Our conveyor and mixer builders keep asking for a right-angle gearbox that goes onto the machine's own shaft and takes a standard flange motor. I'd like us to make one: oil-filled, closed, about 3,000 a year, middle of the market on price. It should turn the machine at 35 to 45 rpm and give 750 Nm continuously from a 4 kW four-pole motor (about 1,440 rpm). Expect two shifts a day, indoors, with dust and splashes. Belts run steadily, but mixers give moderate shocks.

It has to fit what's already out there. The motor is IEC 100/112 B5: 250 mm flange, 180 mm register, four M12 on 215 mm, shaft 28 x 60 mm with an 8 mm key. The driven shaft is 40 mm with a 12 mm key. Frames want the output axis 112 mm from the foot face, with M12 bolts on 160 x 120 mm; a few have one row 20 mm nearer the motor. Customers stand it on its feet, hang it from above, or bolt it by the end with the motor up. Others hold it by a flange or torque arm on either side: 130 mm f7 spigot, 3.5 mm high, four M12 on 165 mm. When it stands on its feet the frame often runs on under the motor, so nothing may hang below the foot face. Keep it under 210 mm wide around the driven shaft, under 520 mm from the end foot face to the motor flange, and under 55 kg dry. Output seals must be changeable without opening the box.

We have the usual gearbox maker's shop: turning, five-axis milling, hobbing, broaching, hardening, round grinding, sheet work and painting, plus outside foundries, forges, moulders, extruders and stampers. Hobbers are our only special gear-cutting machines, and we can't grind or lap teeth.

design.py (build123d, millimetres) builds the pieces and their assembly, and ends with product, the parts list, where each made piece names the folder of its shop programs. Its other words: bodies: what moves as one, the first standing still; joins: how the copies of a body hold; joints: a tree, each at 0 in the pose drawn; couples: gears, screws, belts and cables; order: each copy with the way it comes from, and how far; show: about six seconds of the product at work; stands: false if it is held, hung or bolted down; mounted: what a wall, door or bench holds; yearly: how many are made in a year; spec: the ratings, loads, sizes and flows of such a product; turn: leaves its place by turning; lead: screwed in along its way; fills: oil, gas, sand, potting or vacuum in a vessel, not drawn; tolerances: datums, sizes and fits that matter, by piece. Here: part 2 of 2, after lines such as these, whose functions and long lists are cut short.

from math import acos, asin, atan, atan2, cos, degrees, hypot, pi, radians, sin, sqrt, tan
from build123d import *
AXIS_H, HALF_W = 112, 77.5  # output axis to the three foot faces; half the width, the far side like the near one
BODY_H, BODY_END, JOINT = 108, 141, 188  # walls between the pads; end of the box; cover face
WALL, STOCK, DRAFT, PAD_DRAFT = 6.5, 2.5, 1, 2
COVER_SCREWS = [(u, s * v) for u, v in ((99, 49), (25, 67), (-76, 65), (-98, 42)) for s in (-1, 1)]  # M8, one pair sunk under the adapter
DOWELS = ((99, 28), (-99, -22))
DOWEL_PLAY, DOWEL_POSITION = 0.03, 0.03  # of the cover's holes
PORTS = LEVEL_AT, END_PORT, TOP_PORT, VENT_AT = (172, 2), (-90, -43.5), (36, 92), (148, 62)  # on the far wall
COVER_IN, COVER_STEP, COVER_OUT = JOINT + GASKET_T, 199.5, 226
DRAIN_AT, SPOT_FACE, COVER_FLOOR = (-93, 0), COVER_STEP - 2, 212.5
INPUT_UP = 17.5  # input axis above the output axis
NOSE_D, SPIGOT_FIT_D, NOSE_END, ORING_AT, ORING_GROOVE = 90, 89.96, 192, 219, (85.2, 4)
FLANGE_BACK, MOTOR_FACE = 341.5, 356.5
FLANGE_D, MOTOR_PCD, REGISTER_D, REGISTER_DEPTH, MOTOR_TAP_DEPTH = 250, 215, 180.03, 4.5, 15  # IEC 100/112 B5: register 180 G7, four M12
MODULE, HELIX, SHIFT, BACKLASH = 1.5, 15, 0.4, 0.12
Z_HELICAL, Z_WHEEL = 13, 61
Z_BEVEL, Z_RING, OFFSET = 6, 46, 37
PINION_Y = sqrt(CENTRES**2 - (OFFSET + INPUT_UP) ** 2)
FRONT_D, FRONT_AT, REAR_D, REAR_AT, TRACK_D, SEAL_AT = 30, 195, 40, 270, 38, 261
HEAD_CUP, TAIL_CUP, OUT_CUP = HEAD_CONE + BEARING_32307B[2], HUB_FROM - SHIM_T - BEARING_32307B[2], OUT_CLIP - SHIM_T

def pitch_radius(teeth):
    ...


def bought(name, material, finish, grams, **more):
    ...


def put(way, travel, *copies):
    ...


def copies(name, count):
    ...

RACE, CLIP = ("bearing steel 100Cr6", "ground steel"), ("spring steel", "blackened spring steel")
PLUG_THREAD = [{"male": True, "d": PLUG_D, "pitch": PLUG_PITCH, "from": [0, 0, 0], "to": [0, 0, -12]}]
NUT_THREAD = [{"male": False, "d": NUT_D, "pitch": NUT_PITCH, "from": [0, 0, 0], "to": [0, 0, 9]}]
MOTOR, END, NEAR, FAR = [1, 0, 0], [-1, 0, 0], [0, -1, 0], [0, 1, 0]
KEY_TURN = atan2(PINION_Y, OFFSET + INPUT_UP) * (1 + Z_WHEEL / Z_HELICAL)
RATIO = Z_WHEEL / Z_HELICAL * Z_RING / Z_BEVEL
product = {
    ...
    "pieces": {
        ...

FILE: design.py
        "Output shim": bought("shim ring 90 x 100 x 1, steel", "steel strip, cold rolled", "steel", 12),
        "Depth shim": bought("shim ring 63 x 80 x 1, steel, DIN 988", "steel strip, cold rolled", "steel", 15),
        "Preload shim": bought("shim ring 35 x 45 x 1, steel, DIN 988", "steel strip, cold rolled", "steel", 5),
        "Lock nut": bought("slotted lock nut KMK 6, M30 x 1.5, 45 x 9, radial locking screw", "steel C45", "bright steel", 60, threads=NUT_THREAD),
        "Bore circlip 100": bought("bore circlip DIN 472 100 x 3, groove 103.5 x 3.15", *CLIP, 43),
        "Bore circlip 80": bought("bore circlip DIN 472 80 x 2.5, groove 83.5 x 2.65", *CLIP, 24),
        "Bore circlip 72": bought("bore circlip DIN 472 72 x 2.5, groove 75 x 2.65", *CLIP, 20),
        "Shaft circlip 40": bought("shaft circlip DIN 471 40 x 1.75, groove 37.5 x 1.85", *CLIP, 6),
        "Shaft circlip 30": bought("shaft circlip DIN 471 30 x 1.5, groove 28.6 x 1.6", *CLIP, 3),
        "Output seal": bought("rotary shaft seal 65 x 100 x 10, type AS, nbr", "rubber", "#8b8c8e rubber", 85),
        "Input seal": bought("rotary shaft seal 38 x 72 x 10, type AS, nbr", "rubber", "black rubber", 48),
        "Adapter O-ring": {"bought": "ORING 85x3", "material": "rubber NBR"},
        "Dowel": {"bought": "ISO2338 8x20"},
        "Cover screw": {"bought": "ISO4762 M8x25"},  # class 8.8, 24 Nm
        "Adapter screw": {"bought": "ISO4017 M10x30"},  # class 8.8, 48 Nm
        "Sealing ring": bought("flat sealing ring DIN 7603 16 x 20 x 1.5, copper, for M16", "copper, annealed", "copper", 1.4),
        "Oil plug": bought("screw plug DIN908 M16x1.5, steel, hexagon socket 8", "mild steel S235", "zinc steel", 22, threads=PLUG_THREAD),
        "Breather": bought("breather plug M16x1.5, brass", "brass C360", "brass", 45, threads=PLUG_THREAD),
    },
    "bodies": {
        "case": [],
        "input": ["Input shaft-1", "Helical pinion-1", "Shank key-1", "Front bearing inner ring-1", "Rear bearing inner ring-1", "Shaft circlip 30-1", "Shaft circlip 40-1"],
        "pinion": ["Bevel pinion-1", "Helical wheel-1", "Wheel key-1", "Preload shim-1", "Lock nut-1", *copies("Pinion bearing cone", 2)],
        "output": ["Hollow shaft-1", "Ring gear-1", "Ring gear key-1", "Output spacer-1", *copies("Output bearing cone", 2)],
    },
    # threadlocker locks the screws, and its own screw the nut
    "joins": [[a, b, "press"] for b, pressed in {
        "Hollow shaft-1": ["Ring gear-1", *copies("Output bearing cone", 2)],
        "Bevel pinion-1": ["Helical wheel-1", *copies("Pinion bearing cone", 2)],
        "Input shaft-1": ["Helical pinion-1", "Front bearing inner ring-1", "Rear bearing inner ring-1"],
        "Housing-1": [*copies("Output seal", 2), *copies("Dowel", 2)],
        "Motor adapter-1": ["Input seal-1"]}.items() for a in pressed]
    + [[a, b, "snap"] for b, clips in {
        "Housing-1": [*copies("Bore circlip 100", 2), *copies("Bore circlip 80", 2)], "Motor adapter-1": ["Bore circlip 72-1", "Bore circlip 80-3"],
        "Input shaft-1": ["Shaft circlip 30-1", "Shaft circlip 40-1"]}.items() for a in clips],
    "joints": [
        {"name": "input", "type": "hinge", "on": "case", "moves": "input", "at": [REAR_AT, 0, AXIS_H + INPUT_UP], "axis": MOTOR},
        {"name": "pinion", "type": "hinge", "on": "case", "moves": "pinion", "at": [HEAD_CUP, PINION_Y, AXIS_H - OFFSET], "axis": MOTOR},
        {"name": "output", "type": "hinge", "on": "case", "moves": "output", "at": [0, 0, AXIS_H], "axis": FAR},
    ],
    "couples": [
        {"follows": "pinion", "drive": "input", "ratio": -Z_HELICAL / Z_WHEEL, "between": ["Helical wheel-1", "Helical pinion-1"]},
        {"follows": "output", "drive": "pinion", "ratio": Z_BEVEL / Z_RING, "between": ["Ring gear-1", "Bevel pinion-1"]},
    ],
    "order": [  # cup and cone go in as one, and the trial fits for the shims are left out
        {"put": ["Housing-1"]},
        {"group": "pinion", "steps": [{"put": ["Bevel pinion-1"]}, put(MOTOR, 115, "Pinion bearing cone-1", "Pinion bearing cup-1")]},
        put(MOTOR, 160, "@pinion"),
        put(MOTOR, 90, "Depth shim-1"), put(MOTOR, 90, "Bore circlip 80-1"), put(MOTOR, 80, "Bore circlip 80-2"), put(MOTOR, 80, "Depth shim-2"),
        put(MOTOR, 70, "Pinion bearing cup-2", "Pinion bearing cone-2"),
        # the ring gear goes in aslant through the input opening, over the pinion's support
        {"put": ["Ring gear-1"], "turn": {"at": [0, PINION_Y, AXIS_H + 12], "axis": MOTOR, "angle": -32}, "path": [[0, -4.7, 17], [280, 0, 0]]},
        {"group": "output", "steps": [{"put": ["Hollow shaft-1"]}, put([0, 0, -1], 20, "Ring gear key-1")]},
        # the shaft is pressed in cold, while a tube through the near bore backs the ring gear's hub
        put(FAR, 190, "@output"), put(NEAR, 70, "Output spacer-1"),
        *[put(way, 50, *[f"{name}-{k}" for name in names]) for k, way in ((1, NEAR), (2, FAR))
          for names in (["Output bearing cone", "Output bearing cup"], ["Output shim"], ["Bore circlip 100"])],
        put(MOTOR, 40, "Preload shim-1"), {"put": ["Wheel key-1"], "path": [[0, 0, 10], [50, 0, 0]]},
        put(MOTOR, 50, "Helical wheel-1"), put(MOTOR, 20, "Lock nut-1"), put(NEAR, 50, "Output seal-1"), put(FAR, 50, "Output seal-2"),
        put(MOTOR, 25, *copies("Dowel", 2)), put(MOTOR, 20, "Cover gasket-1"), put(MOTOR, 20, "Input cover-1"), put(MOTOR, 60, *copies("Cover screw", len(COVER_SCREWS))),
        {"group": "rotor", "steps": [
            {"put": ["Helical pinion-1"]}, put([0, -sin(KEY_TURN), cos(KEY_TURN)], 15, "Shank key-1"), put(MOTOR, 45, "Input shaft-1"),
            put(END, 135, "Rear bearing inner ring-1", "Rear bearing outer ring-1"), put(END, 115, "Shaft circlip 40-1")]},
        {"group": "adapter", "steps": [
            {"put": ["Motor adapter-1"]}, put(MOTOR, 170, "Front bearing inner ring-1", "Front bearing outer ring-1"), put(MOTOR, 150, "Bore circlip 72-1"),
            put(MOTOR, 115, "Input seal-1"), put(MOTOR, 205, "@rotor"), put(MOTOR, 80, "Bore circlip 80-3"), put(END, 40, "Shaft circlip 30-1"), put(END, 70, "Adapter O-ring-1")]},
        {**put(MOTOR, 80, "@adapter"), "lead": 2 * pi * pitch_radius(Z_HELICAL) / tan(radians(HELIX)), "at": [0, 0, AXIS_H + INPUT_UP]},
        *[{"put": [f"Adapter screw-{k}" for k in pair], "path": [[32, 0, 0], [0, y, 0]]} for pair, y in (((1, 2), -100), ((3, 4), 100))],
        put(MOTOR, 20, "Sealing ring-1"), put(MOTOR, 20, "Oil plug-1"),
        put(FAR, 20, *copies("Sealing ring", len(PORTS) + 1)[1:]), put(FAR, 30, *copies("Oil plug", len(PORTS))[1:], "Breather-1"),
    ],
    "show": [{"move": {"input": 180 * RATIO}, "seconds": 6, "steady": True}],
    "fills": [{"in": "Housing-1", "of": "polyglycol gear oil", "litres": 2.6}],  # CLP PG 320, up to the level plug with both shafts level
    "stands": False, "mounted": ["Housing-1"],
    "tolerances": {"Input cover": {
        "datums": [[BODY_H - WALL / 2, 0, COVER_IN], [INPUT_UP + NOSE_D / 2, 0, ORING_AT], [*DOWELS[1], SPOT_FACE]],  # joint face, register, lower dowel
        "features": [{"at": [*p, SPOT_FACE], "size": "H7", "position": DOWEL_POSITION} for p in DOWELS]}},
    "spec": {
        "size": [AXIS_H + MOTOR_FACE, FLANGE_D, AXIS_H + INPUT_UP + FLANGE_D / 2],
        "grams": 47000,  # dry
        "mates": [["Motor adapter-1", "IEC 100 B5 input"], ["Hollow shaft-1", "keyed hub 40"], ["Housing-1", "PCD 165"]],
        "work": [{"drive": "input", "by": "motor", "out": "output", "travel": 10, "newtons": 850000, "rated": 26500}],  # a four-pole motor of 4 kW
        "loads": [{"joint": "output", "newton_metres": 850}],
    },
}
